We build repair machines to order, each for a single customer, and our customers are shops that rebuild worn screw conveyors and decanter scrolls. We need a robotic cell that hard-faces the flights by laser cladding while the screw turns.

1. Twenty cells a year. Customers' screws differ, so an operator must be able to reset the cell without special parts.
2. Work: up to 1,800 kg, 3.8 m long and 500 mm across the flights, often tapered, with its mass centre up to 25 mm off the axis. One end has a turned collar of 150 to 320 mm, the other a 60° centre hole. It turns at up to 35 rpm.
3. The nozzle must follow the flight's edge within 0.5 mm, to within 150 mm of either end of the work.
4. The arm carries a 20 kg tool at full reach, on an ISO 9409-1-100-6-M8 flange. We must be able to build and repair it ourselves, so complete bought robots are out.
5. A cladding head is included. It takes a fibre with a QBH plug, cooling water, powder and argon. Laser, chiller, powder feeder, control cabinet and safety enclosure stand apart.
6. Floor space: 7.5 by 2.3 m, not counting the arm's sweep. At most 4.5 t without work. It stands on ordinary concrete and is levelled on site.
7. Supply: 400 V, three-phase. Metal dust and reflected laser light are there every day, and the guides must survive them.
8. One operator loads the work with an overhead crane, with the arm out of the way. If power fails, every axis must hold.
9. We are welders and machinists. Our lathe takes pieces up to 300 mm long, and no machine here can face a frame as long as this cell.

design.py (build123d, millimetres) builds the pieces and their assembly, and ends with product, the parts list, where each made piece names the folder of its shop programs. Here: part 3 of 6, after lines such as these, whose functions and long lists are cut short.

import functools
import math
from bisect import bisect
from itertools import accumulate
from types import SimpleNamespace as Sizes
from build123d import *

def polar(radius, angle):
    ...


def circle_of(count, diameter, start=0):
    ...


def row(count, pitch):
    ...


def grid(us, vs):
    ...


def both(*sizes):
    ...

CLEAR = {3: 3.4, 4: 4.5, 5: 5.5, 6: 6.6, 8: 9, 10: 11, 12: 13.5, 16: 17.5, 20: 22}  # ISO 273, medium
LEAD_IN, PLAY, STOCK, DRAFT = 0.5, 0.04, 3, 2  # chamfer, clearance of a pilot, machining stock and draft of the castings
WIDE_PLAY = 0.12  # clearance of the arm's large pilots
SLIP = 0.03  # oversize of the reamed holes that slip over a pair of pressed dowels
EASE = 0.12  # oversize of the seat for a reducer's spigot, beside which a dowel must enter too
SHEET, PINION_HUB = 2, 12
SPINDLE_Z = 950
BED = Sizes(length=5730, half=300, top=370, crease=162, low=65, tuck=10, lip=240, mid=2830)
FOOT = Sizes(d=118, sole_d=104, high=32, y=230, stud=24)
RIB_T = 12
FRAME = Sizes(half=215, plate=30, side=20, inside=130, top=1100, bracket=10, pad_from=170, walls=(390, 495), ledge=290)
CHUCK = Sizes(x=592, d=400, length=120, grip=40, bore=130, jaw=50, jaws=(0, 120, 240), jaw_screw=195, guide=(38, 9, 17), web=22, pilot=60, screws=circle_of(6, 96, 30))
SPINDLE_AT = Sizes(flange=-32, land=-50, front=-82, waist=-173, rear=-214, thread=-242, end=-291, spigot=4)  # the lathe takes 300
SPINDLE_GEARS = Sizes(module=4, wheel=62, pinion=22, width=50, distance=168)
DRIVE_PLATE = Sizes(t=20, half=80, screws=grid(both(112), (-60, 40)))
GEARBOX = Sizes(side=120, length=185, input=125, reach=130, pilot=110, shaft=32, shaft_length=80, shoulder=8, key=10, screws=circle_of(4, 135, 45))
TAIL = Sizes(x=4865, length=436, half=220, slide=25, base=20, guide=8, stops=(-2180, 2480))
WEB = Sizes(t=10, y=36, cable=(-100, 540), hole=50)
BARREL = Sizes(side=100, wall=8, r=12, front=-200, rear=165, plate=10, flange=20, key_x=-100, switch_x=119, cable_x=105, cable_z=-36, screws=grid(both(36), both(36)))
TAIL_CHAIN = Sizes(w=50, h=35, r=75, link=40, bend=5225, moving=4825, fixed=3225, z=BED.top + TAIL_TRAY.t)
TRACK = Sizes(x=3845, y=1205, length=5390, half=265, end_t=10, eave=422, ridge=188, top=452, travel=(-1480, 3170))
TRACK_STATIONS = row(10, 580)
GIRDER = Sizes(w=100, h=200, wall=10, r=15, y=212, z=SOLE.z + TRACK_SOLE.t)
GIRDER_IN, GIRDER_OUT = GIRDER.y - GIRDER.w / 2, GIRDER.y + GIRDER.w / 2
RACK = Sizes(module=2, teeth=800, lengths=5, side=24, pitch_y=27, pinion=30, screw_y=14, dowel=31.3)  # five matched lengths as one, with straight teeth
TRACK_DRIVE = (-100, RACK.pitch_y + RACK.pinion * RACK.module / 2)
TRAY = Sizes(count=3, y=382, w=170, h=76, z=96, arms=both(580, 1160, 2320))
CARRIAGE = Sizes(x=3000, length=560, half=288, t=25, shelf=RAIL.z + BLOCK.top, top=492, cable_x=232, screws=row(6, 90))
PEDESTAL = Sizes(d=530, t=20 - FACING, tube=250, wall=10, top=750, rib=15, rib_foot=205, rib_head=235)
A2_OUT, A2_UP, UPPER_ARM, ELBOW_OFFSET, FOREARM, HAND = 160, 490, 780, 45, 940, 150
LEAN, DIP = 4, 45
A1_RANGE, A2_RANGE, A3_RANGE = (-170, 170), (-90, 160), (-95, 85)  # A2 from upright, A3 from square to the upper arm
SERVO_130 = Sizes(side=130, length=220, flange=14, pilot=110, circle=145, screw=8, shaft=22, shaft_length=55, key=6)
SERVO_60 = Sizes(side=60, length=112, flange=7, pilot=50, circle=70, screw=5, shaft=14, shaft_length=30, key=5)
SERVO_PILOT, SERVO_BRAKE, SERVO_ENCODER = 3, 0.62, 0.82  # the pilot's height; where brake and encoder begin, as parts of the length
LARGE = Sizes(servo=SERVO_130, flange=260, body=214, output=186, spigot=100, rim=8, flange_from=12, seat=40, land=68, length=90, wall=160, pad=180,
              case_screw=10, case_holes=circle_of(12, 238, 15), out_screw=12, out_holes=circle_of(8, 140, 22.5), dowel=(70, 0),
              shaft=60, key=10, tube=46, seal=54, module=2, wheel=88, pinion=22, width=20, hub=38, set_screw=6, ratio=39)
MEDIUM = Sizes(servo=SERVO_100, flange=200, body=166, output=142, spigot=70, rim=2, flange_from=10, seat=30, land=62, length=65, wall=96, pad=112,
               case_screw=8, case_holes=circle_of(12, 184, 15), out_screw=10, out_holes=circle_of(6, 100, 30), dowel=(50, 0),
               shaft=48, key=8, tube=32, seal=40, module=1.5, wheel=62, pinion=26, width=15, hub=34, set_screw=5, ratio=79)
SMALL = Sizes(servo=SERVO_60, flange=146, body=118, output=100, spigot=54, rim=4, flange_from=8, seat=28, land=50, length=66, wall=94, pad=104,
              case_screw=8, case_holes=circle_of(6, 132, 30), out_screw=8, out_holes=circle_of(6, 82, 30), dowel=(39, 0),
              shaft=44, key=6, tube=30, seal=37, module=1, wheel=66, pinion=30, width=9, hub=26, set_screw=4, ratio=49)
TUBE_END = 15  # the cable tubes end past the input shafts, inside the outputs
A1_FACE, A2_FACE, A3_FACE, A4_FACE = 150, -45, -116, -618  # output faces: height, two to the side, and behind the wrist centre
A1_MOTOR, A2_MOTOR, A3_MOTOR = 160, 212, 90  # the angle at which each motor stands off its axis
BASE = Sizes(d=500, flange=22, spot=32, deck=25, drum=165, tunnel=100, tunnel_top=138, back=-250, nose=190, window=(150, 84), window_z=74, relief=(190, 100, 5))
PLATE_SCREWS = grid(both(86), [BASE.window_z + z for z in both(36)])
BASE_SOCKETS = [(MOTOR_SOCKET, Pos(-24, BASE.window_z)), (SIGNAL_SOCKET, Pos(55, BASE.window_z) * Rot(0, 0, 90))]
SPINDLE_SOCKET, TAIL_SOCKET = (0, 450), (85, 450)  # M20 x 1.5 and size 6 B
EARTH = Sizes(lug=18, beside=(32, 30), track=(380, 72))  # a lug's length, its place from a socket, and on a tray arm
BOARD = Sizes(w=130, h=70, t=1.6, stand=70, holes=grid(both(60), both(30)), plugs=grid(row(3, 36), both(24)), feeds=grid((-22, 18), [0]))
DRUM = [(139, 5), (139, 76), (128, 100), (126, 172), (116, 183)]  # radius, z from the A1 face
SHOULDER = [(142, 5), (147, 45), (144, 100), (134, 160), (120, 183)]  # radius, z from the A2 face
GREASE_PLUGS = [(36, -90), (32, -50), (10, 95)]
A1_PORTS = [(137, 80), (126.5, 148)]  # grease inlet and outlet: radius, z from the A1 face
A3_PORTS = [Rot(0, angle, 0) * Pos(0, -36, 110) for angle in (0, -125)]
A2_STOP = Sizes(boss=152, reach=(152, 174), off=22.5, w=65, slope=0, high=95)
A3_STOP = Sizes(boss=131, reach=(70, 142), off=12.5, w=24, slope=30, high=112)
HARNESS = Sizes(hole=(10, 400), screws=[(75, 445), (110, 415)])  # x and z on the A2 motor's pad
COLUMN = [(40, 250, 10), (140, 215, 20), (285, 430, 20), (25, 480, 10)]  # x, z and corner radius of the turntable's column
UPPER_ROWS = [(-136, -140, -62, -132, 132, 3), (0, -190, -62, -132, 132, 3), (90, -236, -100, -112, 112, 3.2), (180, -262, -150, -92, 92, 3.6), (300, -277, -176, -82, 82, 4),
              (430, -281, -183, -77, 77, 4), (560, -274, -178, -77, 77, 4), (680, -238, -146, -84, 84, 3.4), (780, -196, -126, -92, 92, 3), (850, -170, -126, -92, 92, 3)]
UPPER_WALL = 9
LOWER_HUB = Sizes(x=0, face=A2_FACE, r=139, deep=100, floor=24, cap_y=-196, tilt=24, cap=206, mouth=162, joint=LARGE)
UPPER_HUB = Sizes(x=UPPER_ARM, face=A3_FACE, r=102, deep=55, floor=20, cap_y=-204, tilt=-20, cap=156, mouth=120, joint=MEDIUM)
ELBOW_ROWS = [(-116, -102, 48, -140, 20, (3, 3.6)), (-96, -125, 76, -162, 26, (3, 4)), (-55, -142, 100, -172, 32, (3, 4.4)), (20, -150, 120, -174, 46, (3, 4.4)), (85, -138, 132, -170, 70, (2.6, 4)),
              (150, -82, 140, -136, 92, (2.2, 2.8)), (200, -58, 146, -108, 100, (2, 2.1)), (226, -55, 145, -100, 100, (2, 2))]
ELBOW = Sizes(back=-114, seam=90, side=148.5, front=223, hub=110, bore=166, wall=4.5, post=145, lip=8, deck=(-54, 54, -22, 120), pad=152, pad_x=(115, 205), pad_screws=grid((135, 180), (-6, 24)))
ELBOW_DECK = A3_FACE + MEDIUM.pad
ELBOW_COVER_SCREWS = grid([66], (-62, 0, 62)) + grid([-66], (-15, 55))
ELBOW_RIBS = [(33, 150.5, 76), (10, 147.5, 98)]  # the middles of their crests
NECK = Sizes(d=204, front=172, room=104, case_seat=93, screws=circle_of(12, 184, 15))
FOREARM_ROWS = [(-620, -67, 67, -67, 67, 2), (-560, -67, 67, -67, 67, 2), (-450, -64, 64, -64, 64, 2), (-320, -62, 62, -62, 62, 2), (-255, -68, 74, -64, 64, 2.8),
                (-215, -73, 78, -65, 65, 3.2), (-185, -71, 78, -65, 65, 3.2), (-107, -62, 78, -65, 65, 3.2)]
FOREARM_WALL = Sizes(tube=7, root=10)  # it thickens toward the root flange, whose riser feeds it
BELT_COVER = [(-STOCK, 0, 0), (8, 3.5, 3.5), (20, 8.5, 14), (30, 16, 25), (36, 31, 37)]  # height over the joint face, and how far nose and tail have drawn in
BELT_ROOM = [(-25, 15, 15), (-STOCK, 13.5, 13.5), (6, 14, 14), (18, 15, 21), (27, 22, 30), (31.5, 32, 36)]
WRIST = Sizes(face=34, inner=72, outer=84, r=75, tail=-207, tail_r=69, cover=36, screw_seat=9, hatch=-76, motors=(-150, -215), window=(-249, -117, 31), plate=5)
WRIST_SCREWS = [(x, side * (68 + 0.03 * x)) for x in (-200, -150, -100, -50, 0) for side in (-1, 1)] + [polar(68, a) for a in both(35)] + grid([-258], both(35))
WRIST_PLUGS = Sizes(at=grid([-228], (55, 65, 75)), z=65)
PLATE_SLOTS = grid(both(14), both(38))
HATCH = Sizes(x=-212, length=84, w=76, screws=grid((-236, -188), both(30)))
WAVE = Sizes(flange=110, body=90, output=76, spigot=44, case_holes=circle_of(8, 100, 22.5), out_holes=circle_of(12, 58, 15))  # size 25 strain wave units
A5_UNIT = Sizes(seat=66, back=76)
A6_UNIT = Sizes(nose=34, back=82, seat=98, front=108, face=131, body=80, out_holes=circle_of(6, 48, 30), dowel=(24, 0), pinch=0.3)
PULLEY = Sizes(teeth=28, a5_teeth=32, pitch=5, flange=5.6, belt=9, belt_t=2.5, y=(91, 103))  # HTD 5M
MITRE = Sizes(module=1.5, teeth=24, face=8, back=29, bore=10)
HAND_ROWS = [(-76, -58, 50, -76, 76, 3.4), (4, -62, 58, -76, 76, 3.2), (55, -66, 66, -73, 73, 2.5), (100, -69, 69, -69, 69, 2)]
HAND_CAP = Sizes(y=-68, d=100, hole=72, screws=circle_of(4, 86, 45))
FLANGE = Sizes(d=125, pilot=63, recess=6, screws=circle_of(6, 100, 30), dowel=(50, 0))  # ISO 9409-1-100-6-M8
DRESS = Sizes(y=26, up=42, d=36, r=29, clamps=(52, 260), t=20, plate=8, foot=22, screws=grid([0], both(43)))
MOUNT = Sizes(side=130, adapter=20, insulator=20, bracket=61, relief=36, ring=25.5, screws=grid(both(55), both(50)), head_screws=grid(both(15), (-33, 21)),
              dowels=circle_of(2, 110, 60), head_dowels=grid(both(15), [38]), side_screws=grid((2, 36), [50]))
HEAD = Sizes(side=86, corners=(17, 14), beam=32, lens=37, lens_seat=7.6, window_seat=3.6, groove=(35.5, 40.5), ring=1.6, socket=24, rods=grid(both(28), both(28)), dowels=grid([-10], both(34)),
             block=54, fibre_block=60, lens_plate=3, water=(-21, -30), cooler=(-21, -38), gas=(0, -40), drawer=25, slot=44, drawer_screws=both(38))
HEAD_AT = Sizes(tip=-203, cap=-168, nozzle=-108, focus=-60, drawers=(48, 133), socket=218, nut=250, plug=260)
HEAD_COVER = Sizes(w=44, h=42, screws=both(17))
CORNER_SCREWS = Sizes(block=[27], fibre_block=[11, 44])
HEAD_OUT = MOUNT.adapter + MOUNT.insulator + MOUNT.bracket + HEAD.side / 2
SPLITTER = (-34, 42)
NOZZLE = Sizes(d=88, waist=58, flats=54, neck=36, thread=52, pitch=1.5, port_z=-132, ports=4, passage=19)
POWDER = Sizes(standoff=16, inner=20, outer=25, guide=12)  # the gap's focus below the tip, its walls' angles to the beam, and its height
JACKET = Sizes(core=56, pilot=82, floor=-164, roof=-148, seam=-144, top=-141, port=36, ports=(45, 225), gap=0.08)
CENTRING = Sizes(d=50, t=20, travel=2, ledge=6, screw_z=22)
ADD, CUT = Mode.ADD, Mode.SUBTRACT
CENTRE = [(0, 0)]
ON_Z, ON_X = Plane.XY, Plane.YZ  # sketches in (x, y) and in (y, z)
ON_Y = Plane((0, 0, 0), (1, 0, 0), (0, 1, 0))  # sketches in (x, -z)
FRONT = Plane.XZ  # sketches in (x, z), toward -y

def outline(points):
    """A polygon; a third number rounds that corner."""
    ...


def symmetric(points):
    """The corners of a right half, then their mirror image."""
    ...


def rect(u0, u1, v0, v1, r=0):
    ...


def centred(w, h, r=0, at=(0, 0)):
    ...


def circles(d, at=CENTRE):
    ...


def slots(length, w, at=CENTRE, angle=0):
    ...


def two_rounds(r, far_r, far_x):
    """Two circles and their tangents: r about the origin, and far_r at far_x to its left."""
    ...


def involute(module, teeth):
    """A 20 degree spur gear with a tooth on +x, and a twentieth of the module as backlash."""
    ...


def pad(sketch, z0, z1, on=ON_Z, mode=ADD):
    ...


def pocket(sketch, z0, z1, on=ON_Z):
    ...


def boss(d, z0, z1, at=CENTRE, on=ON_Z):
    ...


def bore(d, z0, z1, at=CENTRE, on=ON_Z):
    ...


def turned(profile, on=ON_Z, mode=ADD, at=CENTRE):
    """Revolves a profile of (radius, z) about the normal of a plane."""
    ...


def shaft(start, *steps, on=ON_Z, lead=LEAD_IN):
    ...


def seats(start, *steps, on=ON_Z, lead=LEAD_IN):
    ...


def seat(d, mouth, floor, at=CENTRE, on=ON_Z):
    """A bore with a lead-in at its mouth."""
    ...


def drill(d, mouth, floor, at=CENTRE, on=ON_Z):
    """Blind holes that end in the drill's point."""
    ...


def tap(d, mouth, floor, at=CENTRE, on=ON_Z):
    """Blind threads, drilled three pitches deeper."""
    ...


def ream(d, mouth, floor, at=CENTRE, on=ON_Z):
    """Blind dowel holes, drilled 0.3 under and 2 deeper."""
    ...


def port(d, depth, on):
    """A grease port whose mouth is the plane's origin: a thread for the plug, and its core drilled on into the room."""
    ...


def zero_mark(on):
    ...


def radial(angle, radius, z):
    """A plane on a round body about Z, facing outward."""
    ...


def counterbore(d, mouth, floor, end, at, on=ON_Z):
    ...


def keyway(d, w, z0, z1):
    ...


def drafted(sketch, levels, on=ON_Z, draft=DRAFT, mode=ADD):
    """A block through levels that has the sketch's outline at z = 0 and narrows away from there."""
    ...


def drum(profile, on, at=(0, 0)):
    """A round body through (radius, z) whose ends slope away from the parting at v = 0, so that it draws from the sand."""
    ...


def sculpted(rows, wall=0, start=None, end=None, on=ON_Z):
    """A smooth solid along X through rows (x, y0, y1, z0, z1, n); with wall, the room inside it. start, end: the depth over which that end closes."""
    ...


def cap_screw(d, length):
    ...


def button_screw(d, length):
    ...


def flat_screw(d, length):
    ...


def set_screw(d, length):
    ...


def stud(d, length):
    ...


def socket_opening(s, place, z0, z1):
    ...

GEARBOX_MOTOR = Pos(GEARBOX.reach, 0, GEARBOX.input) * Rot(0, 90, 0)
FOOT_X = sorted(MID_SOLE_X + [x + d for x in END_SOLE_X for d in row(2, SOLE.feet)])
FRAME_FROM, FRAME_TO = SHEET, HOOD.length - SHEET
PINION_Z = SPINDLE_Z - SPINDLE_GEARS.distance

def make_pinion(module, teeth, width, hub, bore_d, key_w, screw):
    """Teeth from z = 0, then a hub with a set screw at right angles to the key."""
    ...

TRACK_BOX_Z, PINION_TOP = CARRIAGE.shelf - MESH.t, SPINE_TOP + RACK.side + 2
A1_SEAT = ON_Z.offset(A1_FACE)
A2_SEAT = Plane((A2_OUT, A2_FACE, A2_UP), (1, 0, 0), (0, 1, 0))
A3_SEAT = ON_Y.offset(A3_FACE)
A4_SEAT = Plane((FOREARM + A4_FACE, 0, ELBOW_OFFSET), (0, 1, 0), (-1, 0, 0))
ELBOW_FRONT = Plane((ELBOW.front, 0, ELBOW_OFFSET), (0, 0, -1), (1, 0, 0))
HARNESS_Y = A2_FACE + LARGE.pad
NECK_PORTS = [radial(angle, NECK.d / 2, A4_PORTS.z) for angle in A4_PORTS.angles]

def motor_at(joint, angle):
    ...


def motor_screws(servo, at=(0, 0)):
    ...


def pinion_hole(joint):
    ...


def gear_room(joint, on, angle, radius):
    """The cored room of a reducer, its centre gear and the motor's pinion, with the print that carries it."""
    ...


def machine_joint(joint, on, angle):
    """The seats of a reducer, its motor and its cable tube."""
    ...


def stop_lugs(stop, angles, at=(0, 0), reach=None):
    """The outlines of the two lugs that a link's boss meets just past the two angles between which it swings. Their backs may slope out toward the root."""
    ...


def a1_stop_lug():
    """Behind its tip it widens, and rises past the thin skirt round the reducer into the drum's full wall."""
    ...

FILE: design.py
@functools.cache
def turntable_casting():
    (x1, y1), (u2, v2), half = motor_at(LARGE, A1_MOTOR), motor_at(LARGE, A2_MOTOR), SERVO_130.side / 2
    a1_lug = a1_stop_lug()
    with BuildPart() as skin:
        drum([DRUM[0], *((r, z, 12) for r, z in DRUM[1:-1]), (DRUM[-1][0], LARGE.pad - 5)], A1_SEAT)
        turned([(0, SHOULDER[0][1]), *SHOULDER[:2], (*SHOULDER[2], 300), (*SHOULDER[3], 50), SHOULDER[4], (0, SHOULDER[4][1])], A2_SEAT)
        drafted(outline(COLUMN), (-112, 0, 34), FRONT)
        drafted(centred(2 * half + 12, 2 * half + 12, 18, (A2_OUT + u2, A2_UP - v2)), (-A2_FACE - LARGE.pad - STOCK - 1, 0, 20), FRONT)
        drafted(rect(x1 - half - 5, x1 + half + 5, A1_FACE + 104, A1_FACE + LARGE.pad + 7, 8), (-y1 - half - 2, 0, half + 2 - y1), FRONT)
        add(a1_lug)
        for reach, high in ((A2_STOP.reach, A2_STOP.high), ((105, A2_STOP.reach[1] - 8), 33)):
            for lug in stop_lugs(A2_STOP, [90 - angle for angle in A2_RANGE], (A2_OUT, A2_UP), reach):
                drafted(lug, (-20, 0, high), FRONT)
    with BuildPart() as core:
        gear_room(LARGE, A1_SEAT, A1_MOTOR, 118)
        gear_room(LARGE, A2_SEAT, A2_MOTOR, 131)
        # The column's hollow opens into the A1 room only; a wall keeps the grease of A2 in its own room
        pad(outline([(58, 280, 8), (165, 290, 8), (205, 340, 8), (54, 352, 8)]), -98, 20, FRONT)
    return skin.part, core.part


def make_turntable():
    skin, core = turntable_casting()
    with BuildPart() as p:
        add(skin)
        add(core, mode=CUT)
        pocket(centred(SERVO_130.side + 16, SERVO_130.side + 16, at=motor_at(LARGE, A1_MOTOR)), LARGE.pad, LARGE.pad + 12, A1_SEAT)
        bore(420, LARGE.pad, LARGE.pad + 6, [(0, -60)], A2_SEAT)
        machine_joint(LARGE, A1_SEAT, A1_MOTOR)
        machine_joint(LARGE, A2_SEAT, A2_MOTOR)
        bore(12, LARGE.wall - 2, LARGE.pad, GREASE_PLUGS, A2_SEAT)
        for r, z in A1_PORTS:
            bore(12, 5, -40, on=radial(-90, r, A1_FACE + z))
        tap(6, -HARNESS_Y, 12 - HARNESS_Y, HARNESS.screws, FRONT)
    return p.part


def make_harness_plate():
    """Holds the leads on their way from the hollow A1 to the motors and the hollow A2."""
    with BuildPart() as p:
        pad(outline([(-30, 355, 10), (50, 355, 10), (128, 400, 10), (128, 462, 10), (-30, 462, 10)]), 0, WEB.t)
        bore(WEB.hole, 0, WEB.t, [HARNESS.hole])
        bore(CLEAR[6], 0, WEB.t, HARNESS.screws)
    return p.part


def hub_plane(hub):
    """On the face that meets the reducer, z toward the reducer."""
    return Plane((hub.x, hub.face, 0), (1, 0, 0), (0, 1, 0))


def cap_plane(hub):
    """On the slanted seat of a hub's cap, z outward."""
    return Plane(Pos(hub.x, hub.cap_y) * Rot(0, 0, -hub.tilt) * FRONT.location)


def cap_screws(hub):
    return circle_of(6, hub.cap - 14, 30)


@functools.cache
def upper_arm_casting():
    with BuildPart() as skin:
        add(sculpted(UPPER_ROWS, start=130, end=66))
        for hub in (LOWER_HUB, UPPER_HUB):
            drum([(hub.r, STOCK), (hub.r, -hub.floor, 40), (0.72 * hub.r, -hub.deep)], hub_plane(hub))
            drum([(hub.cap / 2, STOCK), (hub.cap / 2, -36)], cap_plane(hub))
        drum([(20, -26), (25, -32), (30, -130)], hub_plane(LOWER_HUB), (A2_STOP.boss, 0))
        drum([(15, 20), (16.5, -2), (28, -54)], hub_plane(UPPER_HUB), (-A3_STOP.boss, 0))
    with BuildPart() as core:
        add(sculpted([(-40, -170, -64, -110, 110, 3), *UPPER_ROWS[2:-2], (810, -184, -128, -72, 72, 3)], UPPER_WALL))
        for hub in (LOWER_HUB, UPPER_HUB):
            room, mouth, out = hub.cap / 2 - 13, hub.mouth / 2, hub.cap_y - hub.face - 0.4 * hub.cap
            turned([(0, -hub.floor - 2), (room + 14, -hub.floor - 2, 6), (room, 8 - hub.deep), (mouth - 2, -hub.deep), (0, -hub.deep)], hub_plane(hub))
            drum([(mouth, 14 - hub.deep), (mouth, out)], hub_plane(hub))
    return skin.part, core.part


def make_upper_arm():
    skin, core = upper_arm_casting()
    with BuildPart() as p:
        add(skin)
        add(core, mode=CUT)
        for hub in (LOWER_HUB, UPPER_HUB):
            on = hub_plane(hub)
            bore(2 * hub.r + 10, 0, 12, on=on)
            seat(hub.joint.spigot + EASE, 0, -hub.floor - 3, on=on)
            counterbore(hub.joint.out_screw, -hub.floor - 3, -hub.floor, 0, hub.joint.out_holes, on)
            ream(8, 0, -11, [hub.joint.dowel], on)
            bore(hub.cap + 6, 0, 12, on=cap_plane(hub))
            tap(5, 0, -9, cap_screws(hub), cap_plane(hub))
    return p.part


def make_hub_cap(hub):
    with BuildPart() as p:
        boss(hub.cap, 0, 3)
        bore(CLEAR[5], 0, 3, cap_screws(hub))
    return p.part


def make_shoulder_cap():
    return make_hub_cap(LOWER_HUB)


def make_elbow_cap():
    return make_hub_cap(UPPER_HUB)


@functools.cache
def elbow_body(wall=0):
    return sculpted(ELBOW_ROWS, wall, on=FRONT)


@functools.cache
def elbow_casting():
    with BuildPart() as skin:
        add(elbow_body())
        pocket(outline([(ELBOW.back, 0), (ELBOW.back + 4, 200), (-200, 0), (ELBOW.back + 4, -200)]), -200, 200)
        turned([(0, -1), (ELBOW.hub - 2, -1), (ELBOW.hub + 2, MEDIUM.pad), (0, MEDIUM.pad)], A3_SEAT)
        drum([(NECK.d / 2 + 1, -8), (NECK.d / 2 + 1, STOCK)], ELBOW_FRONT)
        drafted(rect(*ELBOW.pad_x, 110, ELBOW.pad + STOCK + 1, 5), (-38, 0, 26), FRONT)
        for lug in stop_lugs(A3_STOP, [270 + angle for angle in A3_RANGE]):
            drafted(lug, (-6, 0, A3_STOP.high), FRONT)
    with BuildPart() as core:
        add(sculpted([(70, -132, 121, -162, 56, (2.6, 4)), (110, -108, 126, -150, 70, (2.4, 3.5)), (150, -71, 130, -125, 82, (2.2, 2.8)), (200, -32, 122, -77, 77, (2, 2))], on=FRONT))
        # A lip in the mouth meets the edge of the cover's flat side, so that the seam closes all round
        pocket(rect(0, ELBOW.seam + ELBOW.lip, -200, 200), ELBOW.side - ELBOW.wall, 200, ON_Y)
        drafted(rect(-160, ELBOW.seam, -175, 185, 12), (0, 210), ON_Y.offset(ELBOW_DECK + STOCK), draft=1)
        turned([(0, -1), (ELBOW.hub - 1, -1), (ELBOW.hub + 3, MEDIUM.pad + STOCK), (0, MEDIUM.pad + STOCK)], A3_SEAT, CUT)
        pocket(rect(0, ELBOW.seam + 8, -200, 200), -100, ELBOW_DECK + STOCK, ON_Y)
        drum([(ELBOW.bore / 2 - STOCK, -40), (ELBOW.bore / 2 - STOCK, 50)], ELBOW_FRONT)
        gear_room(MEDIUM, A3_SEAT, A3_MOTOR, 90)
    return skin.part, core.part


def make_elbow_housing():
    skin, core = elbow_casting()
    with BuildPart() as p:
        add(skin)
        add(core, mode=CUT)
        pocket(rect(*ELBOW.deck, 9), ELBOW_DECK, 10, ON_Y)
        machine_joint(MEDIUM, A3_SEAT, A3_MOTOR)
        for place in A3_PORTS:
            port(8, 40, Plane(place))
        bore(NECK.d + 20, 0, 12, on=ELBOW_FRONT)
        seat(ELBOW.bore, 0, -42, on=ELBOW_FRONT)
        tap(6, 0, -13, NECK.screws, ELBOW_FRONT)
        pocket(rect(ELBOW.pad_x[0] - 5, ELBOW.pad_x[1] + 5, -40, 50), ELBOW.pad, ELBOW.pad + 10)
        tap(6, ELBOW.pad, ELBOW.pad - 12, ELBOW.pad_screws)
        tap(5, ELBOW_DECK + STOCK, ELBOW_DECK - 7, ELBOW_COVER_SCREWS, ON_Y)
    return p.part


@functools.cache
def elbow_cover_casting():
    def between(x0, x1, y0, y1):
        sides = [(x + side * abs(y) / 50, y) for x, side in ((x0, 1), (x1, -1)) for y in (y0, 0, y1)[::side]]
        pad(outline(sides), -200, 200, mode=Mode.INTERSECT)

    with BuildPart() as skin:
        add(elbow_body())
        between(ELBOW.back, ELBOW.seam - 1, -STOCK, ELBOW.side)
        for x, y, z in ELBOW_RIBS:
            drafted(slots(30, 8, [(x, -z)]), (0, 25), ON_Y.offset(y - 25))
    with BuildPart() as core:
        add(elbow_body(ELBOW.wall))
        between(ELBOW.back + ELBOW.wall, ELBOW.seam + 30, -12, ELBOW_DECK + STOCK + ELBOW.post)
    return skin.part, core.part


def make_elbow_cover():
    skin, core = elbow_cover_casting()
    with BuildPart() as p:
        add(skin)
        add(core, mode=CUT)
        pocket(centred(500, 500), -10, 0, ON_Y)
        bore(CLEAR[5], ELBOW.side - 12, ELBOW.side, ELBOW_COVER_SCREWS, ON_Y)
    return p.part

def make_neck():
    j, at = SMALL, motor_at(SMALL, 0)
    back = FOREARM + A4_FACE - ELBOW.front
    with BuildPart() as p:
        turned([(0, j.rim), (NECK.front / 2 - 3, j.rim), (NECK.front / 2, j.rim + 3), (NECK.front / 2, 52), (NECK.d / 2 - 7, 76), (NECK.d / 2, 83), (NECK.d / 2, back), (0, back)])
        shaft(back - 5, (ELBOW.bore - WIDE_PLAY, j.pad))
        seat(j.flange + 2, j.rim, j.seat)
        seat(j.body, j.seat, j.length + 2)
        seat(NECK.room, j.length + 2, j.wall)
        seat(j.tube, j.pad, j.wall)
        seat(j.servo.pilot, j.pad, j.pad - SERVO_PILOT - 1, [at])
        bore(pinion_hole(j), j.pad, j.pad - j.servo.shaft_length - 2, [at])
        tap(j.servo.screw, j.pad, j.pad - 12, motor_screws(j.servo, at))
        counterbore(j.case_screw, j.pad, NECK.case_seat, j.seat, j.case_holes)
        counterbore(6, 50, back - 14, back, NECK.screws)
        for plane in NECK_PORTS:
            port(8, 55, plane)
        zero_mark(radial(180, NECK.front / 2, j.rim + 8))
    return p.part


def make_roll_ring():
    """The black ring that carries the lip seal of A4."""
    with BuildPart() as p:
        shaft(-20, (SMALL.flange + 6, SMALL.rim), (SMALL.flange + 2.09, SMALL.flange_from - 0.3))
        seats(-20, (136, -8), (142, SMALL.flange_from - 0.3))
    return p.part


def wrist_outline(nose_in=0, tail_in=0):
    return two_rounds(WRIST.r - nose_in, WRIST.tail_r - tail_in, WRIST.tail)


def motor_window():
    return rect(*WRIST.window[:2], -WRIST.window[2], WRIST.window[2], 8)


@functools.cache
def forearm_casting():
    with BuildPart() as cheek:
        pad(wrist_outline(), 0, WRIST.outer + 20, ON_Y)
        inner, outer = WRIST.inner - 1, WRIST.outer + 5
        drafted(outline([(-300, 70, 5), (-215, 42, 60), (-150, 42, 40), (-100, inner, 40), (100, inner, 5), (100, outer, 5), (-300, outer, 5)]), (-80, 0, 80), mode=Mode.INTERSECT)
    with BuildPart() as skin:
        add(sculpted(FOREARM_ROWS, end=52))
        add(cheek.part)
        drum([(WRIST.r - 3, WRIST.face - 1), (WRIST.r - 3, WRIST.inner + 6)], ON_Y)
        drum([(70, A4_FACE - STOCK), (70, A4_FACE + 14)], ON_X)
        drafted(rect(HATCH.x - HATCH.length / 2 - 3, HATCH.x + HATCH.length / 2 + 3, WRIST.hatch - 5, -50, 4), (-HATCH.w / 2, 0, HATCH.w / 2))
    with BuildPart() as core:
        root = FOREARM_ROWS[1][2] + FOREARM_WALL.tube - FOREARM_WALL.root
        add(sculpted([(-590, *both(root, root), 2), *FOREARM_ROWS[2:]], FOREARM_WALL.tube, end=52))
        drum([(SMALL.spigot / 2 - STOCK, A4_FACE - 60), (SMALL.spigot / 2 - STOCK, A4_FACE + 40)], ON_X)
        drum([(WAVE.body / 2 - STOCK, 0), (WAVE.body / 2 - STOCK, WRIST.outer + 40)], ON_Y)
        drafted(rect(HATCH.x - 33, HATCH.x + 33, WRIST.hatch - 50, -45, 6), (-22, 0, 22))
    return skin.part, core.part


def make_forearm():
    skin, core = forearm_casting()
    with BuildPart() as p:
        add(skin)
        add(core, mode=CUT)
        turned([(0, A4_FACE), (67, A4_FACE), (67, A4_FACE + 20), (80, A4_FACE + 20), (80, A4_FACE - 12), (0, A4_FACE - 12)], ON_X, CUT)
        seat(SMALL.spigot + EASE, A4_FACE, A4_FACE + 6, on=ON_X)
        tap(SMALL.out_screw, A4_FACE, A4_FACE + 18, SMALL.out_holes, ON_X)
        ream(8, A4_FACE, A4_FACE + 11, [SMALL.dowel], ON_X)
        pocket(centred(700, 200), WRIST.outer, WRIST.outer + 12, ON_Y)
        pocket(centred(700, 200), WRIST.hatch, WRIST.hatch - 12, ON_Y)
        bore(2 * WRIST.r + 10, WRIST.face - 10, WRIST.face + 2, on=ON_Y)
        seat(WAVE.flange + 2, WRIST.outer, A5_UNIT.seat, on=ON_Y)
        seat(WAVE.body, A5_UNIT.seat, WRIST.face, on=ON_Y)
        tap(5, A5_UNIT.seat, A5_UNIT.seat - 12, WAVE.case_holes, ON_Y)
        pocket(motor_window(), WRIST.outer, 40, ON_Y)
        tap(5, WRIST.outer, WRIST.outer - 9, [(x + u, v) for x in WRIST.motors for u, v in PLATE_SLOTS], ON_Y)
        tap(4, WRIST.outer, WRIST.outer - 9.5, [at for at in WRIST_SCREWS if at[0] < -100], ON_Y)
        bore(4, WRIST.outer, WRIST.inner - 4, [at for at in WRIST_SCREWS if -100 <= at[0] < 0], ON_Y)
        tap(4, WRIST.outer, WRIST.outer - 9.5, [at for at in WRIST_SCREWS if at[0] >= 0], ON_Y)
        tap(4, WRIST.hatch, WRIST.hatch + 8.5, HATCH.screws, ON_Y)
        tap(6, WRIST_PLUGS.z + 3, WRIST_PLUGS.z - 7, WRIST_PLUGS.at)
        zero_mark(Plane((A4_FACE + 28, -67, 0), z_dir=(0, -1, 0)))
        zero_mark(Plane((0, WRIST.face + 10, 3 - WRIST.r), z_dir=(0, 0, -1)))
    return p.part


@functools.cache
def belt_cover_casting():
    with BuildPart() as skin:
        loft([ON_Z.offset(z) * wrist_outline(*insets) for z, *insets in BELT_COVER])
    with BuildPart() as core:
        loft([ON_Z.offset(z) * wrist_outline(*insets) for z, *insets in BELT_ROOM], ruled=True)
    return skin.part, core.part


def make_belt_cover():
    skin, core = belt_cover_casting()
    with BuildPart() as p:
        add(skin)
        add(core, mode=CUT)
        pocket(centred(700, 200), -10, 0)
        counterbore(4, WRIST.cover, WRIST.screw_seat, 0, WRIST_SCREWS)
    return p.part


def make_wrist_hatch():
    with BuildPart() as p:
        pad(centred(HATCH.length, HATCH.w, 14, (HATCH.x, 0)), 0, 3)
        bore(CLEAR[4], 0, 3, HATCH.screws)
    return p.part


@functools.cache
def hand_casting():
    with BuildPart() as skin:
        add(sculpted(HAND_ROWS, start=74))
        drum([(HAND_CAP.d / 2, HAND_CAP.y - STOCK), (HAND_CAP.d / 2, -40)], ON_Y)
        drum([(70, A6_UNIT.seat - 5), (70, A6_UNIT.seat + STOCK)], ON_X)
    with BuildPart() as core:
        add(sculpted([*HAND_ROWS[:-1], (79, -68, 68, -71, 71, 2.2)], 9, start=74))
        bore(2 * WRIST.r + 22, WRIST.face - 12, 80, on=ON_Y)
        drum([(HAND_CAP.hole / 2, HAND_CAP.y - 40), (HAND_CAP.hole / 2, -20)], ON_Y)
        drum([(A6_UNIT.body / 2 - STOCK, 72), (A6_UNIT.body / 2 - STOCK, 140)], ON_X)
        bore(2 * WRIST.r + 14, WRIST.face - 6, 80, on=ON_Y)
    return skin.part, core.part


def make_hand():
    skin, core = hand_casting()
    with BuildPart() as p:
        add(skin)
        add(core, mode=CUT)
        bore(2 * WRIST.r + 4, WRIST.face, 80, on=ON_Y)
        seat(WAVE.spigot, WRIST.face, WRIST.face - 13, on=ON_Y)
        counterbore(5, WRIST.face - 13, WRIST.face - 10, WRIST.face, WAVE.out_holes, ON_Y)
        bore(HAND_CAP.d + 6, HAND_CAP.y, HAND_CAP.y - 10, on=ON_Y)
        tap(4, HAND_CAP.y, HAND_CAP.y + 8.5, HAND_CAP.screws, ON_Y)
        bore(160, A6_UNIT.seat, A6_UNIT.seat + 12, on=ON_X)
        seat(A6_UNIT.body, A6_UNIT.seat, A6_UNIT.back - 1, on=ON_X)
        tap(5, A6_UNIT.seat, A6_UNIT.seat - 12, WAVE.case_holes, ON_X)
        zero_mark(Plane(Pos(0, WRIST.face - 10, -74) * Rot(192, 0, 0)))
    return p.part


def make_hand_cap():
    with BuildPart() as p:
        boss(HAND_CAP.d, 0, 3)
        bore(CLEAR[4], 0, 3, HAND_CAP.screws)
    return p.part


def make_nose_ring():
    """Its rim stops short of the hand, so the screws clamp the reducer's flange."""
    u, rim, end = A6_UNIT, A6_UNIT.seat + A6_UNIT.pinch, A6_UNIT.face - 1
    with BuildPart() as p:
        turned([(0, rim), (70, rim), (70, u.seat + 10), (FLANGE.d / 2 + 2, end), (0, end)])
        seats(rim, (WAVE.flange + 0.2, u.front), (WAVE.body - 3, end))
        counterbore(5, end, u.front + 10, u.front, WAVE.case_holes)
        zero_mark(Plane(radial(180, FLANGE.d / 2 + 3, end - 5).location * Rot(-14, 0, 0)))
    return p.part


def make_tool_flange():
    with BuildPart() as p:
        shaft(A6_UNIT.face, (FLANGE.d, HAND), lead=1)
        seats(A6_UNIT.face, (30 + EASE, HAND - FLANGE.recess), (FLANGE.pilot, HAND))
        counterbore(5, HAND - FLANGE.recess, A6_UNIT.face + 7, A6_UNIT.face, A6_UNIT.out_holes)
        bore(8, A6_UNIT.face, HAND, FLANGE.screws)
        ream(8, HAND, HAND - 11, [FLANGE.dowel])
        bore(6, A6_UNIT.face, HAND, [A6_UNIT.dowel])
        zero_mark(radial(180, FLANGE.d / 2, A6_UNIT.face + 5))
    return p.part


# ---------------------------------------------------------------- arm: gears, shafts and fittings


def make_centre_gear(j):
    with BuildPart() as p:
        pad(involute(j.module, j.wheel), 0, j.width)
        seats(0, (j.shaft, j.width))
        keyway(j.shaft, j.key, 0, j.width)
    return p.part


def make_cable_tube(j):
    """Keeps the leads off the whole length of the turning input shaft. Its bore passes a motor's plug beside the leads that already lie in it."""
    with BuildPart() as p:
        start, land, press = TUBE_END, (j.tube - 0.2) / 2, (j.tube + 0.05) / 2
        turned([(0, start), (land - LEAD_IN, start), (land, start + LEAD_IN), (land, j.wall - 1), (press, j.wall + 1), (press, j.pad - LEAD_IN), (press - LEAD_IN, j.pad), (0, j.pad)])
        seats(start, (j.tube - 3, j.pad))
    return p.part


def make_motor_pinion(j):
    return make_pinion(j.module, j.pinion, j.width + 2, j.hub, j.servo.shaft, j.servo.key, j.set_screw)


def make_large_gear():
    return make_centre_gear(LARGE)


def make_medium_gear():
    return make_centre_gear(MEDIUM)


def make_small_gear():
    return make_centre_gear(SMALL)


def make_large_pinion():
    return make_motor_pinion(LARGE)


def make_medium_pinion():
    return make_motor_pinion(MEDIUM)


def make_small_pinion():
    return make_motor_pinion(SMALL)


def make_large_tube():
    return make_cable_tube(LARGE)


def make_medium_tube():
    return make_cable_tube(MEDIUM)


def make_small_tube():
    return make_cable_tube(SMALL)


CROSS_SHAFT_END = PULLEY.y[1] + PULLEY.belt + 2
CROSS_SHAFT_FLATS = [(14, MITRE.back - 1), (PULLEY.y[1] + 1, CROSS_SHAFT_END)]


def make_cross_shaft():
    """Carries the drive of A6 through the hollow A5 unit."""
    with BuildPart() as p:
        boss(MITRE.bore, CROSS_SHAFT_FLATS[0][0], CROSS_SHAFT_END)
        for z0, z1 in CROSS_SHAFT_FLATS:
            pocket(rect(-6, 6, MITRE.bore / 2 - 0.5, 6), z0, z1)
    return p.part


def make_motor_plate():
    """Slides on its slots to tension a belt."""
    with BuildPart() as p:
        pad(outline(symmetric([(21, -45, 2), (31, -30, 2), (31, 30, 2), (21, 45, 2)])), 0, WRIST.plate)
        bore(SERVO_60.pilot + 0.3, 0, WRIST.plate)
        bore(SERVO_60.screw, 0, WRIST.plate, motor_screws(SERVO_60))
        pocket(slots(11, CLEAR[5], PLATE_SLOTS), 0, WRIST.plate)
    return p.part


def make_socket_plate():
    with BuildPart() as p:
        pad(centred(188, 100, 6, (0, BASE.window_z)), -5, 0)
        bore(CLEAR[5], -5, 0, PLATE_SCREWS)
        for size, place in BASE_SOCKETS:
            socket_opening(size, place, -5, 0)
        bore(5, -5, 0, [EARTH.beside], Plane(BASE_SOCKETS[0][1]))
        bore(3, -5, 0, [(u, BASE.window_z + v) for u, v in BOARD.holes])
    return p.part


def make_brake_board():
    with BuildPart() as p:
        pad(centred(BOARD.w, BOARD.h), 0, BOARD.t)
        bore(3.2, 0, BOARD.t, BOARD.holes)
    return p.part


def make_conduit_plate():
    with BuildPart() as p:
        pad(rect(DRESS.clamps[0] - DRESS.t / 2, DRESS.clamps[1] + DRESS.t / 2, DRESS.y - 56, DRESS.y + 54, 5), 0, DRESS.plate)
        bore(CLEAR[6], 0, DRESS.plate, ELBOW.pad_screws)
        bore(6, 0, DRESS.plate, [(x, DRESS.y + v) for x in DRESS.clamps for _, v in DRESS.screws])
        pocket(rect(DRESS.clamps[0] + DRESS.t / 2, DRESS.clamps[1] - DRESS.t / 2, DRESS.y, 200, 10), 0, DRESS.plate)
    return p.part


def make_conduit_clamp():
    d = DRESS
    with BuildPart() as p:
        pad(outline([(-54, 0), (58, 0), (76, -20, 2), (85, -12, 2), (56, d.foot, 4), (d.r, d.foot, 4), (d.r, d.up + d.r, d.r - 2), (-d.r, d.up + d.r, d.r - 2), (-d.r, d.foot, 4), (-54, d.foot, 4)]), -d.t / 2, d.t / 2, ON_X)
        bore(d.d, -d.t, d.t, [(0, d.up)], ON_X)
        bore(CLEAR[6], 0, d.foot, d.screws)
    return p.part


def conduit():
    """Corrugated hose with the ball sleeve from which the media leave."""
    start, end, r = DRESS.clamps[0] - DRESS.t, DRESS.clamps[1] + DRESS.t / 2, DRESS.d / 2 + 0.2
    rib = [(r - 1, start), (r + 0.8, start + 7), (r + 0.8, start + 9), (r, start + 9)]  # only the rib that catches behind the clamp is drawn
    with BuildPart() as p:
        turned([(13, start), *rib, (r, end), (31, end, 8), (33, end + 40), (29, end + 76, 8), (13, end + 76)], ON_X)
    return p.part


# ---------------------------------------------------------------- cladding head


def make_adapter_plate():
    """In the flange's frame: z out of the flange, y up."""
    with BuildPart() as p:
        pad(centred(MOUNT.side, MOUNT.side, 10), 0, MOUNT.adapter)
        counterbore(8, MOUNT.adapter, MOUNT.adapter - 10, 0, FLANGE.screws)
        bore(8, 0, MOUNT.adapter, [FLANGE.dowel, *MOUNT.dowels])
        bore(FLANGE.pilot, 0, MOUNT.adapter)
        bore(6, 0, MOUNT.adapter, MOUNT.screws)
    return p.part


def make_centring_ring():
    """Sits in the flange's pilot and in the adapter plate."""
    with BuildPart() as p:
        shaft(0, (FLANGE.pilot - WIDE_PLAY, MOUNT.ring))
        seats(0, (FLANGE.pilot - 12, MOUNT.ring))
    return p.part


def make_insulating_plate():
    with BuildPart() as p:
        pad(centred(MOUNT.side, MOUNT.side, 10), 0, MOUNT.insulator)
        bore(CLEAR[6], 0, MOUNT.insulator, MOUNT.screws)
        bore(8 + SLIP, 0, MOUNT.insulator, MOUNT.dowels)
    return p.part


def make_head_bracket():
    with BuildPart() as p:
        pad(centred(MOUNT.side, MOUNT.side - 12, 6), 0, MOUNT.bracket)
        bore(MOUNT.relief, 0, MOUNT.bracket)
        counterbore(6, MOUNT.bracket, 15, 0, MOUNT.screws)
        counterbore(6, 0, MOUNT.bracket - 15, MOUNT.bracket, MOUNT.head_screws)
        tap(8, MOUNT.side / 2, MOUNT.side / 2 - 13, [SPLITTER], ON_X)
        tap(5, MOUNT.side / 2, MOUNT.side / 2 - 10, MOUNT.side_screws, ON_X)
        ream(8 + SLIP, 0, 11, MOUNT.dowels)
        ream(6 + SLIP, MOUNT.bracket, MOUNT.bracket - 9, MOUNT.head_dowels)
    return p.part


def head_outline(high):
    half, (front, rear) = HEAD.side / 2, HEAD.corners
    side = [(-half, half - rear), (rear - half, half), (half - front, half), (half, half - front)]
    pad(outline(side + [(u, -v) for u, v in side[::-1]]), 0, high)
    bore(HEAD.beam, 0, high)
    bore(CLEAR[5], 0, high, HEAD.rods)


def corner_planes(levels):
    return [radial(angle, (HEAD.side - HEAD.corners[0]) / math.sqrt(2), z) for angle in both(45) for z in levels]


def head_block(high, corner_screws=()):
    """Two dowels in each end keep the whole stack on one axis."""
    head_outline(high)
    ream(4 + SLIP, 0, 9, HEAD.dowels)
    ream(4, high, high - 9, HEAD.dowels)
    tap(3, HEAD.side / 2, HEAD.side / 2 - 6, grid(HEAD_COVER.screws, [high / 2]), ON_X)
    for plane in corner_planes(corner_screws):
        bore(5, 0, -9, on=plane)
        drill(4.2, -9, -11, on=plane)


def make_head_cover():
    with BuildPart() as p:
        pad(centred(HEAD_COVER.w, HEAD_COVER.h, 3), 0, SHEET)
        bore(CLEAR[3], 0, SHEET, grid(HEAD_COVER.screws, [0]))
    return p.part


def mounted_block():
    head_block(HEAD.block, CORNER_SCREWS.block)
    tap(6, -HEAD.side / 2, 12 - HEAD.side / 2, grid(both(MOUNT.head_screws[-1][0]), [HEAD.block / 2]), ON_X)
    tap(5, HEAD.side / 2, HEAD.side / 2 - 10, grid(both(12), [-HEAD.block / 2]), ON_Y)


def water_way(at):
    """A cross drilling with a thread for a fitting at each end."""
    bore(5, -HEAD.side / 2, HEAD.side / 2, [at], ON_Y)
    for side in (-1, 1):
        bore(6, side * HEAD.side / 2, side * (HEAD.side / 2 - 8), [at], ON_Y)


def make_nozzle_cooler():
    """Takes the heat of the light that the work throws back."""
    with BuildPart() as p:
        mounted_block()
        water_way(HEAD.cooler)
    return p.part


def make_focus_block():
    """Shield gas enters under the window, and leaves with the beam."""
    with BuildPart() as p:
        mounted_block()
        bore(5, 0, HEAD.side / 2, [HEAD.gas], ON_Y)
        bore(6, HEAD.side / 2 - 8, HEAD.side / 2, [HEAD.gas], ON_Y)
        ream(6, -HEAD.side / 2, 9 - HEAD.side / 2, [(y, z - HEAD_AT.focus - HEAD.block) for y, z in MOUNT.head_dowels], ON_X)
    return p.part


def make_lens_block():
    """Holds the focus lens below and the collimator above, crown to crown, each under an O-ring; it is cooled by water."""
    with BuildPart() as p:
        head_block(HEAD.block)
        bore(HEAD.lens + 0.2, 0, HEAD.lens_seat)
        bore(HEAD.lens + 0.2, HEAD.block - HEAD.lens_seat, HEAD.block)
        water_way(HEAD.water)
    return p.part


def make_fibre_block():
    """The beam spreads through it from the fibre to the upper window; it is cooled by water."""
    with BuildPart() as p:
        head_block(HEAD.fibre_block, CORNER_SCREWS.fibre_block)
        water_way(HEAD.water)
    return p.part


def make_lens_plate():
    """Squeezes a lens's O-ring by a fifth, and gives the drawer's seal a flat face."""
    with BuildPart() as p:
        head_outline(HEAD.lens_plate)
        bore(CLEAR[4], 0, HEAD.lens_plate, HEAD.dowels)
    return p.part


def make_drawer_frame():
    half, wide = HEAD.side / 2, HEAD.side / 2 + 5
    with BuildPart() as p:
        pad(outline([(half, -wide), (half, -HEAD.slot / 2, 10.5), (-HEAD.slot / 2 - 1, -HEAD.slot / 2, 10), (-HEAD.slot / 2 - 1, HEAD.slot / 2, 10), (half, HEAD.slot / 2, 10.5), (half, wide),
                     (14 - half, wide), (-half, wide - 14), (-half, 14 - wide), (14 - half, -wide)]), 0, HEAD.drawer)
        bore(CLEAR[5], 0, HEAD.drawer, HEAD.rods)
        ream(4 + SLIP, 0, 8.5, HEAD.dowels)
        ream(4, HEAD.drawer, HEAD.drawer - 8.5, HEAD.dowels)
        tap(4, half, half - 9, grid(HEAD.drawer_screws, [HEAD.drawer / 2]), ON_X)
    return p.part


def make_window_drawer():
    """One O-ring holds the window on its seat and seals to the piece above; a second, in the groove, seals to the piece below."""
    half, tongue = HEAD.side / 2, HEAD.slot / 2 - 0.2
    side = [(-tongue, tongue, 11), (half, tongue, 10), (half, half + 5), (half + 14, half + 5, 4)]
    with BuildPart() as p:
        pad(outline(side + [(q[0], -q[1], *q[2:]) for q in side[::-1]]), 0.1, HEAD.drawer - 0.1)
        bore(HEAD.beam, 0, HEAD.drawer)
        bore(HEAD.lens + 0.2, HEAD.drawer - HEAD.window_seat, HEAD.drawer)
        pocket(circles(HEAD.groove[1]) - circles(HEAD.groove[0]), 0, HEAD.ring)
        bore(CLEAR[4], half, half + 14, grid(HEAD.drawer_screws, [HEAD.drawer / 2]), ON_X)
    return p.part


def make_fibre_socket():
    """The fibre's receiver is screwed in or out to set the focus, and locked by its nut."""
    with BuildPart() as p:
        turned([(0, 0), (45, 0), (46, 1), (46, 7), (45, 8), (28, 8), (24, HEAD_AT.nut - HEAD_AT.socket), (0, HEAD_AT.nut - HEAD_AT.socket)])
        bore(HEAD.socket, 0, HEAD_AT.plug)
        bore(CLEAR[5], 0, 8, HEAD.rods)
        bore(4 + SLIP, 0, 8, HEAD.dowels)
    return p.part


def centring_planes():
    return [radial(90 * k, CENTRING.d, CENTRING.screw_z) for k in range(4)]


def make_nozzle_mount():
    """Four screws shift the ring until the nozzle is on the beam; tightening the nozzle then clamps the ledge between the two."""
    high, c = HEAD_AT.focus - HEAD_AT.nozzle, CENTRING
    with BuildPart() as p:
        shaft(0, (80, 14), (2 * c.d, high), lead=1.5)
        seats(0, (NOZZLE.neck + 2 * c.travel, c.ledge), (c.d + 2 * c.travel, high))
        for plane in centring_planes():
            bore(6, 1, -c.d / 2, on=plane)
        tap(5, high, high - 12, HEAD.rods)
        ream(4, high, high - 9, HEAD.dowels)
    return p.part


def make_nozzle_ring():
    with BuildPart() as p:
        shaft(0, (CENTRING.d, CENTRING.t))
        bore(NOZZLE.neck, 0, CENTRING.t)
    return p.part


def powder_planes():
    return [radial(k * 360 / NOZZLE.ports, NOZZLE.flats / 2, NOZZLE.port_z) for k in range(NOZZLE.ports)]


def powder_wall(angle, z):
    """A point (radius, z) on a wall of the powder gap. Both walls aim at the spot where the beam meets the work."""
    return (z - HEAD_AT.tip + POWDER.standoff) * math.tan(math.radians(angle)), z


def make_nozzle_body():
    """The inner cone. Powder enters at a port on each of four flats and falls through the gap between it and the cap; water enters and leaves through the flange."""
    n, j, at = NOZZLE, JACKET, HEAD_AT
    core, pilot = (j.core - j.gap) / 2, (j.pilot - j.gap) / 2
    cone = [powder_wall(POWDER.inner, z) for z in (at.tip + 1, at.cap - 12)]
    with BuildPart() as p:
        turned([(4, at.tip + 1), *cone, (n.thread / 2 - 1, at.cap - 12), (n.thread / 2, at.cap - 11), (n.thread / 2, at.cap), (core, at.cap), (core, j.roof), (pilot, j.roof),
                (pilot, j.seam), (n.d / 2, j.seam), (n.d / 2, j.top), (n.waist / 2, j.top), (n.waist / 2, at.nozzle), (n.neck / 2, at.nozzle), (n.neck / 2, at.nozzle + 19), (n.neck / 2 - 1, at.nozzle + 20),
                (10, at.nozzle + 20), (10, at.cap + 3.6), (4, at.cap)])
        for plane in powder_planes():
            pocket(rect(-n.waist / 2, n.waist / 2, j.top - n.port_z, at.nozzle - n.port_z), 0, n.waist - n.flats, plane)
            tap(5, 0, n.passage + 1.5 - n.flats / 2, on=plane)
        drill(3.5, at.cap - 12, n.port_z - 1.5, circle_of(n.ports, 2 * n.passage))
        bore(6, j.roof, j.top, [polar(j.port, angle) for angle in j.ports])
    return p.part


def make_nozzle_jacket():
    """Brazed round the body, it closes a ring of water just above the cap."""
    n, j, at = NOZZLE, JACKET, HEAD_AT
    with BuildPart() as p:
        turned([(j.core / 2, at.cap), (32, at.cap), (n.d / 2, j.roof), (n.d / 2, j.seam), (j.pilot / 2, j.seam), (j.pilot / 2, j.roof), (j.core / 2 + 3, j.floor), (j.core / 2, j.floor)])
    return p.part


def make_nozzle_cap():
    n, at = NOZZLE, HEAD_AT
    cone = [powder_wall(POWDER.outer, z) for z in (at.tip + POWDER.guide, at.tip)]
    with BuildPart() as p:
        turned([*cone, (10, at.tip), (31, at.cap - 14), (31, at.cap), (n.thread / 2 + 0.5, at.cap), (n.thread / 2 + 0.5, at.cap - 3), (n.thread / 2, at.cap - 3), (n.thread / 2, at.cap - 12.5),
                (n.thread / 2 - n.pitch / 2, at.cap - 12.5), (n.thread / 2 - n.pitch / 2, at.cap - 15.5), (21, at.cap - 15.5)])
    return p.part


def lens():
    with BuildPart() as p:
        turned([(0, 0), (HEAD.lens / 2, 0), (HEAD.lens / 2, 6), (15, 6), (8, 7, 40), (0, 7)])
    return p.part


def window():
    with BuildPart() as p:
        boss(HEAD.lens, 0, 2)
    return p.part


def fibre_plug():
    with BuildPart() as p:
        shaft(-24, (HEAD.socket, 0), (40, 14), (30, 24), (22, 40), lead=1)
    return p.part


def powder_splitter():
    with BuildPart() as p:
        shaft(-12, (8, 0), (50, 20), (32, 28), (14, 36), lead=1)
    return p.part


# ---------------------------------------------------------------- where things stand

FLIP, HALF_TURN = Rot(180, 0, 0), Rot(0, 0, 180)
SIDES = [Location(), HALF_TURN]
TO_X, TO_Y, TO_FRONT = ON_X.location, ON_Y.location, FRONT.location
BED_ENDS = [Pos(BED.length, 0, 0), HALF_TURN]
AT_SPINDLE = Pos(CHUCK.x, 0, SPINDLE_Z) * TO_X
JAWS = {f"jaw_{k + 1}": AT_SPINDLE * Rot(0, 0, angle) for k, angle in enumerate(CHUCK.jaws)}
AT_SPINDLE_GEAR = AT_SPINDLE * Pos(0, 0, SPINDLE_AT.thread - SPINDLE_GEARS.width)
AT_SPINDLE_BOX = Plane((FRAME.ledge - DRIVE_PLATE.t, 0, PINION_Z), (0, 0, -1), (-1, 0, 0)).location
AT_TAIL = Pos(TAIL.x, 0, 0)
AT_QUILL = Pos(TAIL.x, 0, SPINDLE_Z) * TO_X
AT_PANEL = AT_TAIL * FRONT.offset(WEB.y + WEB.t).location
AT_SWITCH = AT_TAIL * Pos(BARREL.switch_x, BARREL.side / 2, SPINDLE_Z) * TO_Y
AT_STEADY = Pos(FRAME.walls[0], 0, SPINDLE_Z) * TO_X * FLIP
AT_TAIL_SOCKET = TO_X * Pos(*TAIL_SOCKET, FRAME_FROM) * FLIP
AT_TRACK = Pos(TRACK.x, TRACK.y, 0)
TRACK_SIDES = [AT_TRACK * side for side in SIDES]
TRACK_ENDS = [side * ON_X.offset(TRACK.length / 2).location for side in TRACK_SIDES]
AT_CARRIAGE = Pos(CARRIAGE.x, TRACK.y, 0)
CARRIAGE_ENDS = [AT_CARRIAGE * side * ON_X.offset(CARRIAGE.length / 2).location for side in SIDES]
AT_TRACK_BOX = AT_CARRIAGE * Pos(*TRACK_DRIVE, TRACK_BOX_Z) * FLIP
AT_MESH = AT_CARRIAGE * Pos(*TRACK_DRIVE, CARRIAGE.shelf)
AT_ARM = AT_CARRIAGE * Pos(0, 0, PEDESTAL.top) * Rot(0, 0, -90)
AT_PLATE = AT_ARM * ON_X.offset(BASE.back).location
AT_BOARD = AT_PLATE * Pos(0, BASE.window_z, BOARD.stand)
AT_MOTOR_SOCKET, AT_SIGNAL_SOCKET = (AT_PLATE * place * Pos(0, 0, -5) * FLIP for _, place in BASE_SOCKETS)
AT_HARNESS = AT_ARM * FRONT.offset(-HARNESS_Y - WEB.t).location
AT_UPPER = AT_ARM * Pos(A2_OUT, 0, A2_UP) * Rot(0, LEAN - 90, 0)
AT_ELBOW = AT_UPPER * Pos(UPPER_ARM, 0, 0) * Rot(0, 90 - LEAN + DIP, 0)
AT_WRIST = AT_ELBOW * Pos(FOREARM, 0, ELBOW_OFFSET)
AT_HAND = AT_WRIST * Rot(0, -DIP, 0)
AT_A1, AT_A2, AT_A3, AT_A4 = AT_ARM * A1_SEAT.location, AT_ARM * A2_SEAT.location, AT_ELBOW * A3_SEAT.location, AT_ELBOW * A4_SEAT.location
AT_A5, AT_A6 = AT_WRIST * TO_Y, AT_HAND * TO_X
A2_OUTPUT, A3_OUTPUT, A5_OUTPUT = AT_UPPER * hub_plane(LOWER_HUB).location, AT_UPPER * hub_plane(UPPER_HUB).location, AT_HAND * TO_Y
AT_TOOL, AT_HEAD = AT_A6 * Pos(0, 0, HAND), AT_HAND * Pos(HAND + HEAD_OUT, 0, 0)
AT_BRACKET = AT_TOOL * Pos(0, 0, MOUNT.adapter + MOUNT.insulator)
AT_SPLITTER = AT_BRACKET * TO_X * Pos(*SPLITTER, MOUNT.side / 2)
AT_DRESS = AT_ELBOW * Pos(0, DRESS.y, ELBOW.pad + DRESS.plate)
MOTORS = {
    "spindle": AT_SPINDLE_BOX * GEARBOX_MOTOR * Rot(0, 0, 180),
    "track": AT_TRACK_BOX * GEARBOX_MOTOR,
    "a1": AT_A1 * Pos(*motor_at(LARGE, A1_MOTOR), LARGE.pad) * Rot(0, 0, 90),
    "a2": AT_A2 * Pos(*motor_at(LARGE, A2_MOTOR), LARGE.pad) * Rot(0, 0, 90),
    "a3": AT_A3 * Pos(*motor_at(MEDIUM, A3_MOTOR), MEDIUM.pad) * Rot(0, 0, -90),
    "a4": AT_A4 * Pos(*motor_at(SMALL, 0), SMALL.pad),
    "a5": AT_A5 * Pos(WRIST.motors[0], 0, WRIST.outer) * Rot(0, 180, 0),
    "a6": AT_A5 * Pos(WRIST.motors[1], 0, WRIST.outer) * Rot(0, 180, 0),
}
ROTORS = {axis: frame * Rot(0, 0, angle) * Pos(*motor_at(j, 0), j.pad) * Rot(0, 0, 180 / j.pinion)
          for axis, frame, j, angle in (("a1", AT_A1, LARGE, A1_MOTOR), ("a2", AT_A2, LARGE, A2_MOTOR), ("a3", AT_A3, MEDIUM, A3_MOTOR), ("a4", AT_A4, SMALL, 0))}
INPUTS = {"a1": AT_A1 * Rot(0, 0, A1_MOTOR), "a2": AT_A2 * Rot(0, 0, A2_MOTOR), "a3": AT_A3 * Rot(0, 0, A3_MOTOR), "a4": AT_A4}
RACK_PHASE = (CARRIAGE.x + TRACK_DRIVE[0] - TRACK.x) % (RACK.module * math.pi)

TRACK_SHAFT = AT_TRACK_BOX * Rot(0, 0, 90 + math.degrees(RACK_PHASE / (RACK.pinion * RACK.module / 2)))
TRACK_PINION = TRACK_SHAFT * Pos(0, 0, TRACK_BOX_Z - PINION_TOP)
SPINDLE_PINION = AT_SPINDLE_BOX * Pos(0, 0, -GEARBOX.shaft_length)
A6_INPUT = AT_A6 * Rot(0, 0, 180 / MITRE.teeth)
MOTOR_PULLEYS = [MOTORS[axis] * FLIP * Pos(0, 0, y - WRIST.outer) for axis, y in zip(("a5", "a6"), PULLEY.y)]
LENS_BLOCK = AT_HEAD * Pos(0, 0, HEAD_AT.drawers[0] + HEAD.drawer + HEAD.lens_plate)
LENS_SEATS = [LENS_BLOCK, LENS_BLOCK * Pos(0, 0, HEAD.block) * FLIP]  # z into the block
FIBRE_BLOCK = AT_HEAD * Pos(0, 0, HEAD_AT.drawers[1] + HEAD.drawer)
FOCUS_BLOCKS = [AT_HEAD * Pos(0, 0, HEAD_AT.focus + k * HEAD.block) for k in range(2)]
AT_MOUNT = AT_HEAD * Pos(0, 0, HEAD_AT.nozzle)
HEAD_SEAMS = [HEAD_AT.focus, HEAD_AT.focus + HEAD.block, *(z + d for z in HEAD_AT.drawers for d in (0, HEAD.drawer)), HEAD_AT.socket]
HEAD_COVERS = [block * Pos(HEAD.side / 2, 0, high / 2) * TO_X for block, high in (*((block, HEAD.block) for block in (*FOCUS_BLOCKS, LENS_BLOCK)), (FIBRE_BLOCK, HEAD.fibre_block))]
HEAD_CORNERS = [block * plane.location for block, levels in (*((block, CORNER_SCREWS.block) for block in FOCUS_BLOCKS), (FIBRE_BLOCK, CORNER_SCREWS.fibre_block)) for plane in corner_planes(levels)]
POWDER_PORTS = [AT_HEAD * plane.location for plane in powder_planes()]
JACKET_PORTS = [AT_HEAD * Rot(0, 0, angle - 90) * Pos(0, JACKET.port, JACKET.top) for angle in JACKET.ports]
WATER_PORTS = [block * TO_Y * Pos(*at, 0) * side * Pos(0, 0, HEAD.side / 2) for block, at in zip([FOCUS_BLOCKS[0], LENS_BLOCK, FIBRE_BLOCK], (HEAD.cooler, HEAD.water, HEAD.water)) for side in (Location(), FLIP)]
GAS_PORT = FOCUS_BLOCKS[1] * TO_Y * Pos(*HEAD.gas, HEAD.side / 2)
EARTHED = {"carriage": AT_PLATE * BASE_SOCKETS[0][1], "frame": TO_X * Pos(*SPINDLE_SOCKET, FRAME_FROM + FRAME.bracket)}
TRACK_EARTH = AT_TRACK * TO_X * Pos(*EARTH.track, TRAY.arms[0] + RIB_T / 2) * HALF_TURN
TAIL_CHAIN_UP = TAIL_CHAIN.z + 2 * TAIL_CHAIN.r - TAIL_CHAIN.h
BED_FEET, TRACK_FEET = grid(FOOT_X, both(FOOT.y)), grid(TRACK_STATIONS, both(GIRDER.y))
SKIRTS = [side * Pos(x, -GIRDER_OUT) * TO_FRONT for side in TRACK_SIDES for x in row(2, TRACK.length / 2)]

# ---------------------------------------------------------------- the list of copies

COPIES = []
FASTENERS = {"Cap screw": ("ISO4762", cap_screw), "Button screw": ("ISO7380", button_screw), "Flat screw": ("ISO10642", flat_screw), "Set screw": ("ISO4026", set_screw), "Stud": ("ROD", stud)}


def on(frames, z=0, points=CENTRE, turn=Location()):
    """Places at points and height z in one frame or several."""
    return [frame * Pos(u, v, z) * turn for frame in (frames if isinstance(frames, list) else [frames]) for u, v in points]


def placed(name, piece, role=None, **bodies):
    """Copies of a piece at the places given for each body; role names them in joins and in the order."""
    made = []
    length = piece.bounding_box(optimal=False).size.Z
    for body, places in bodies.items():
        for place in on(places):
            COPIES.append(Sizes(name=f"{name}-{sum(c.piece == name for c in COPIES) + 1}", piece=name, role=role or name, body=body, place=place, length=length, shape=place * piece))
            made.append(COPIES[-1].shape)
    return made
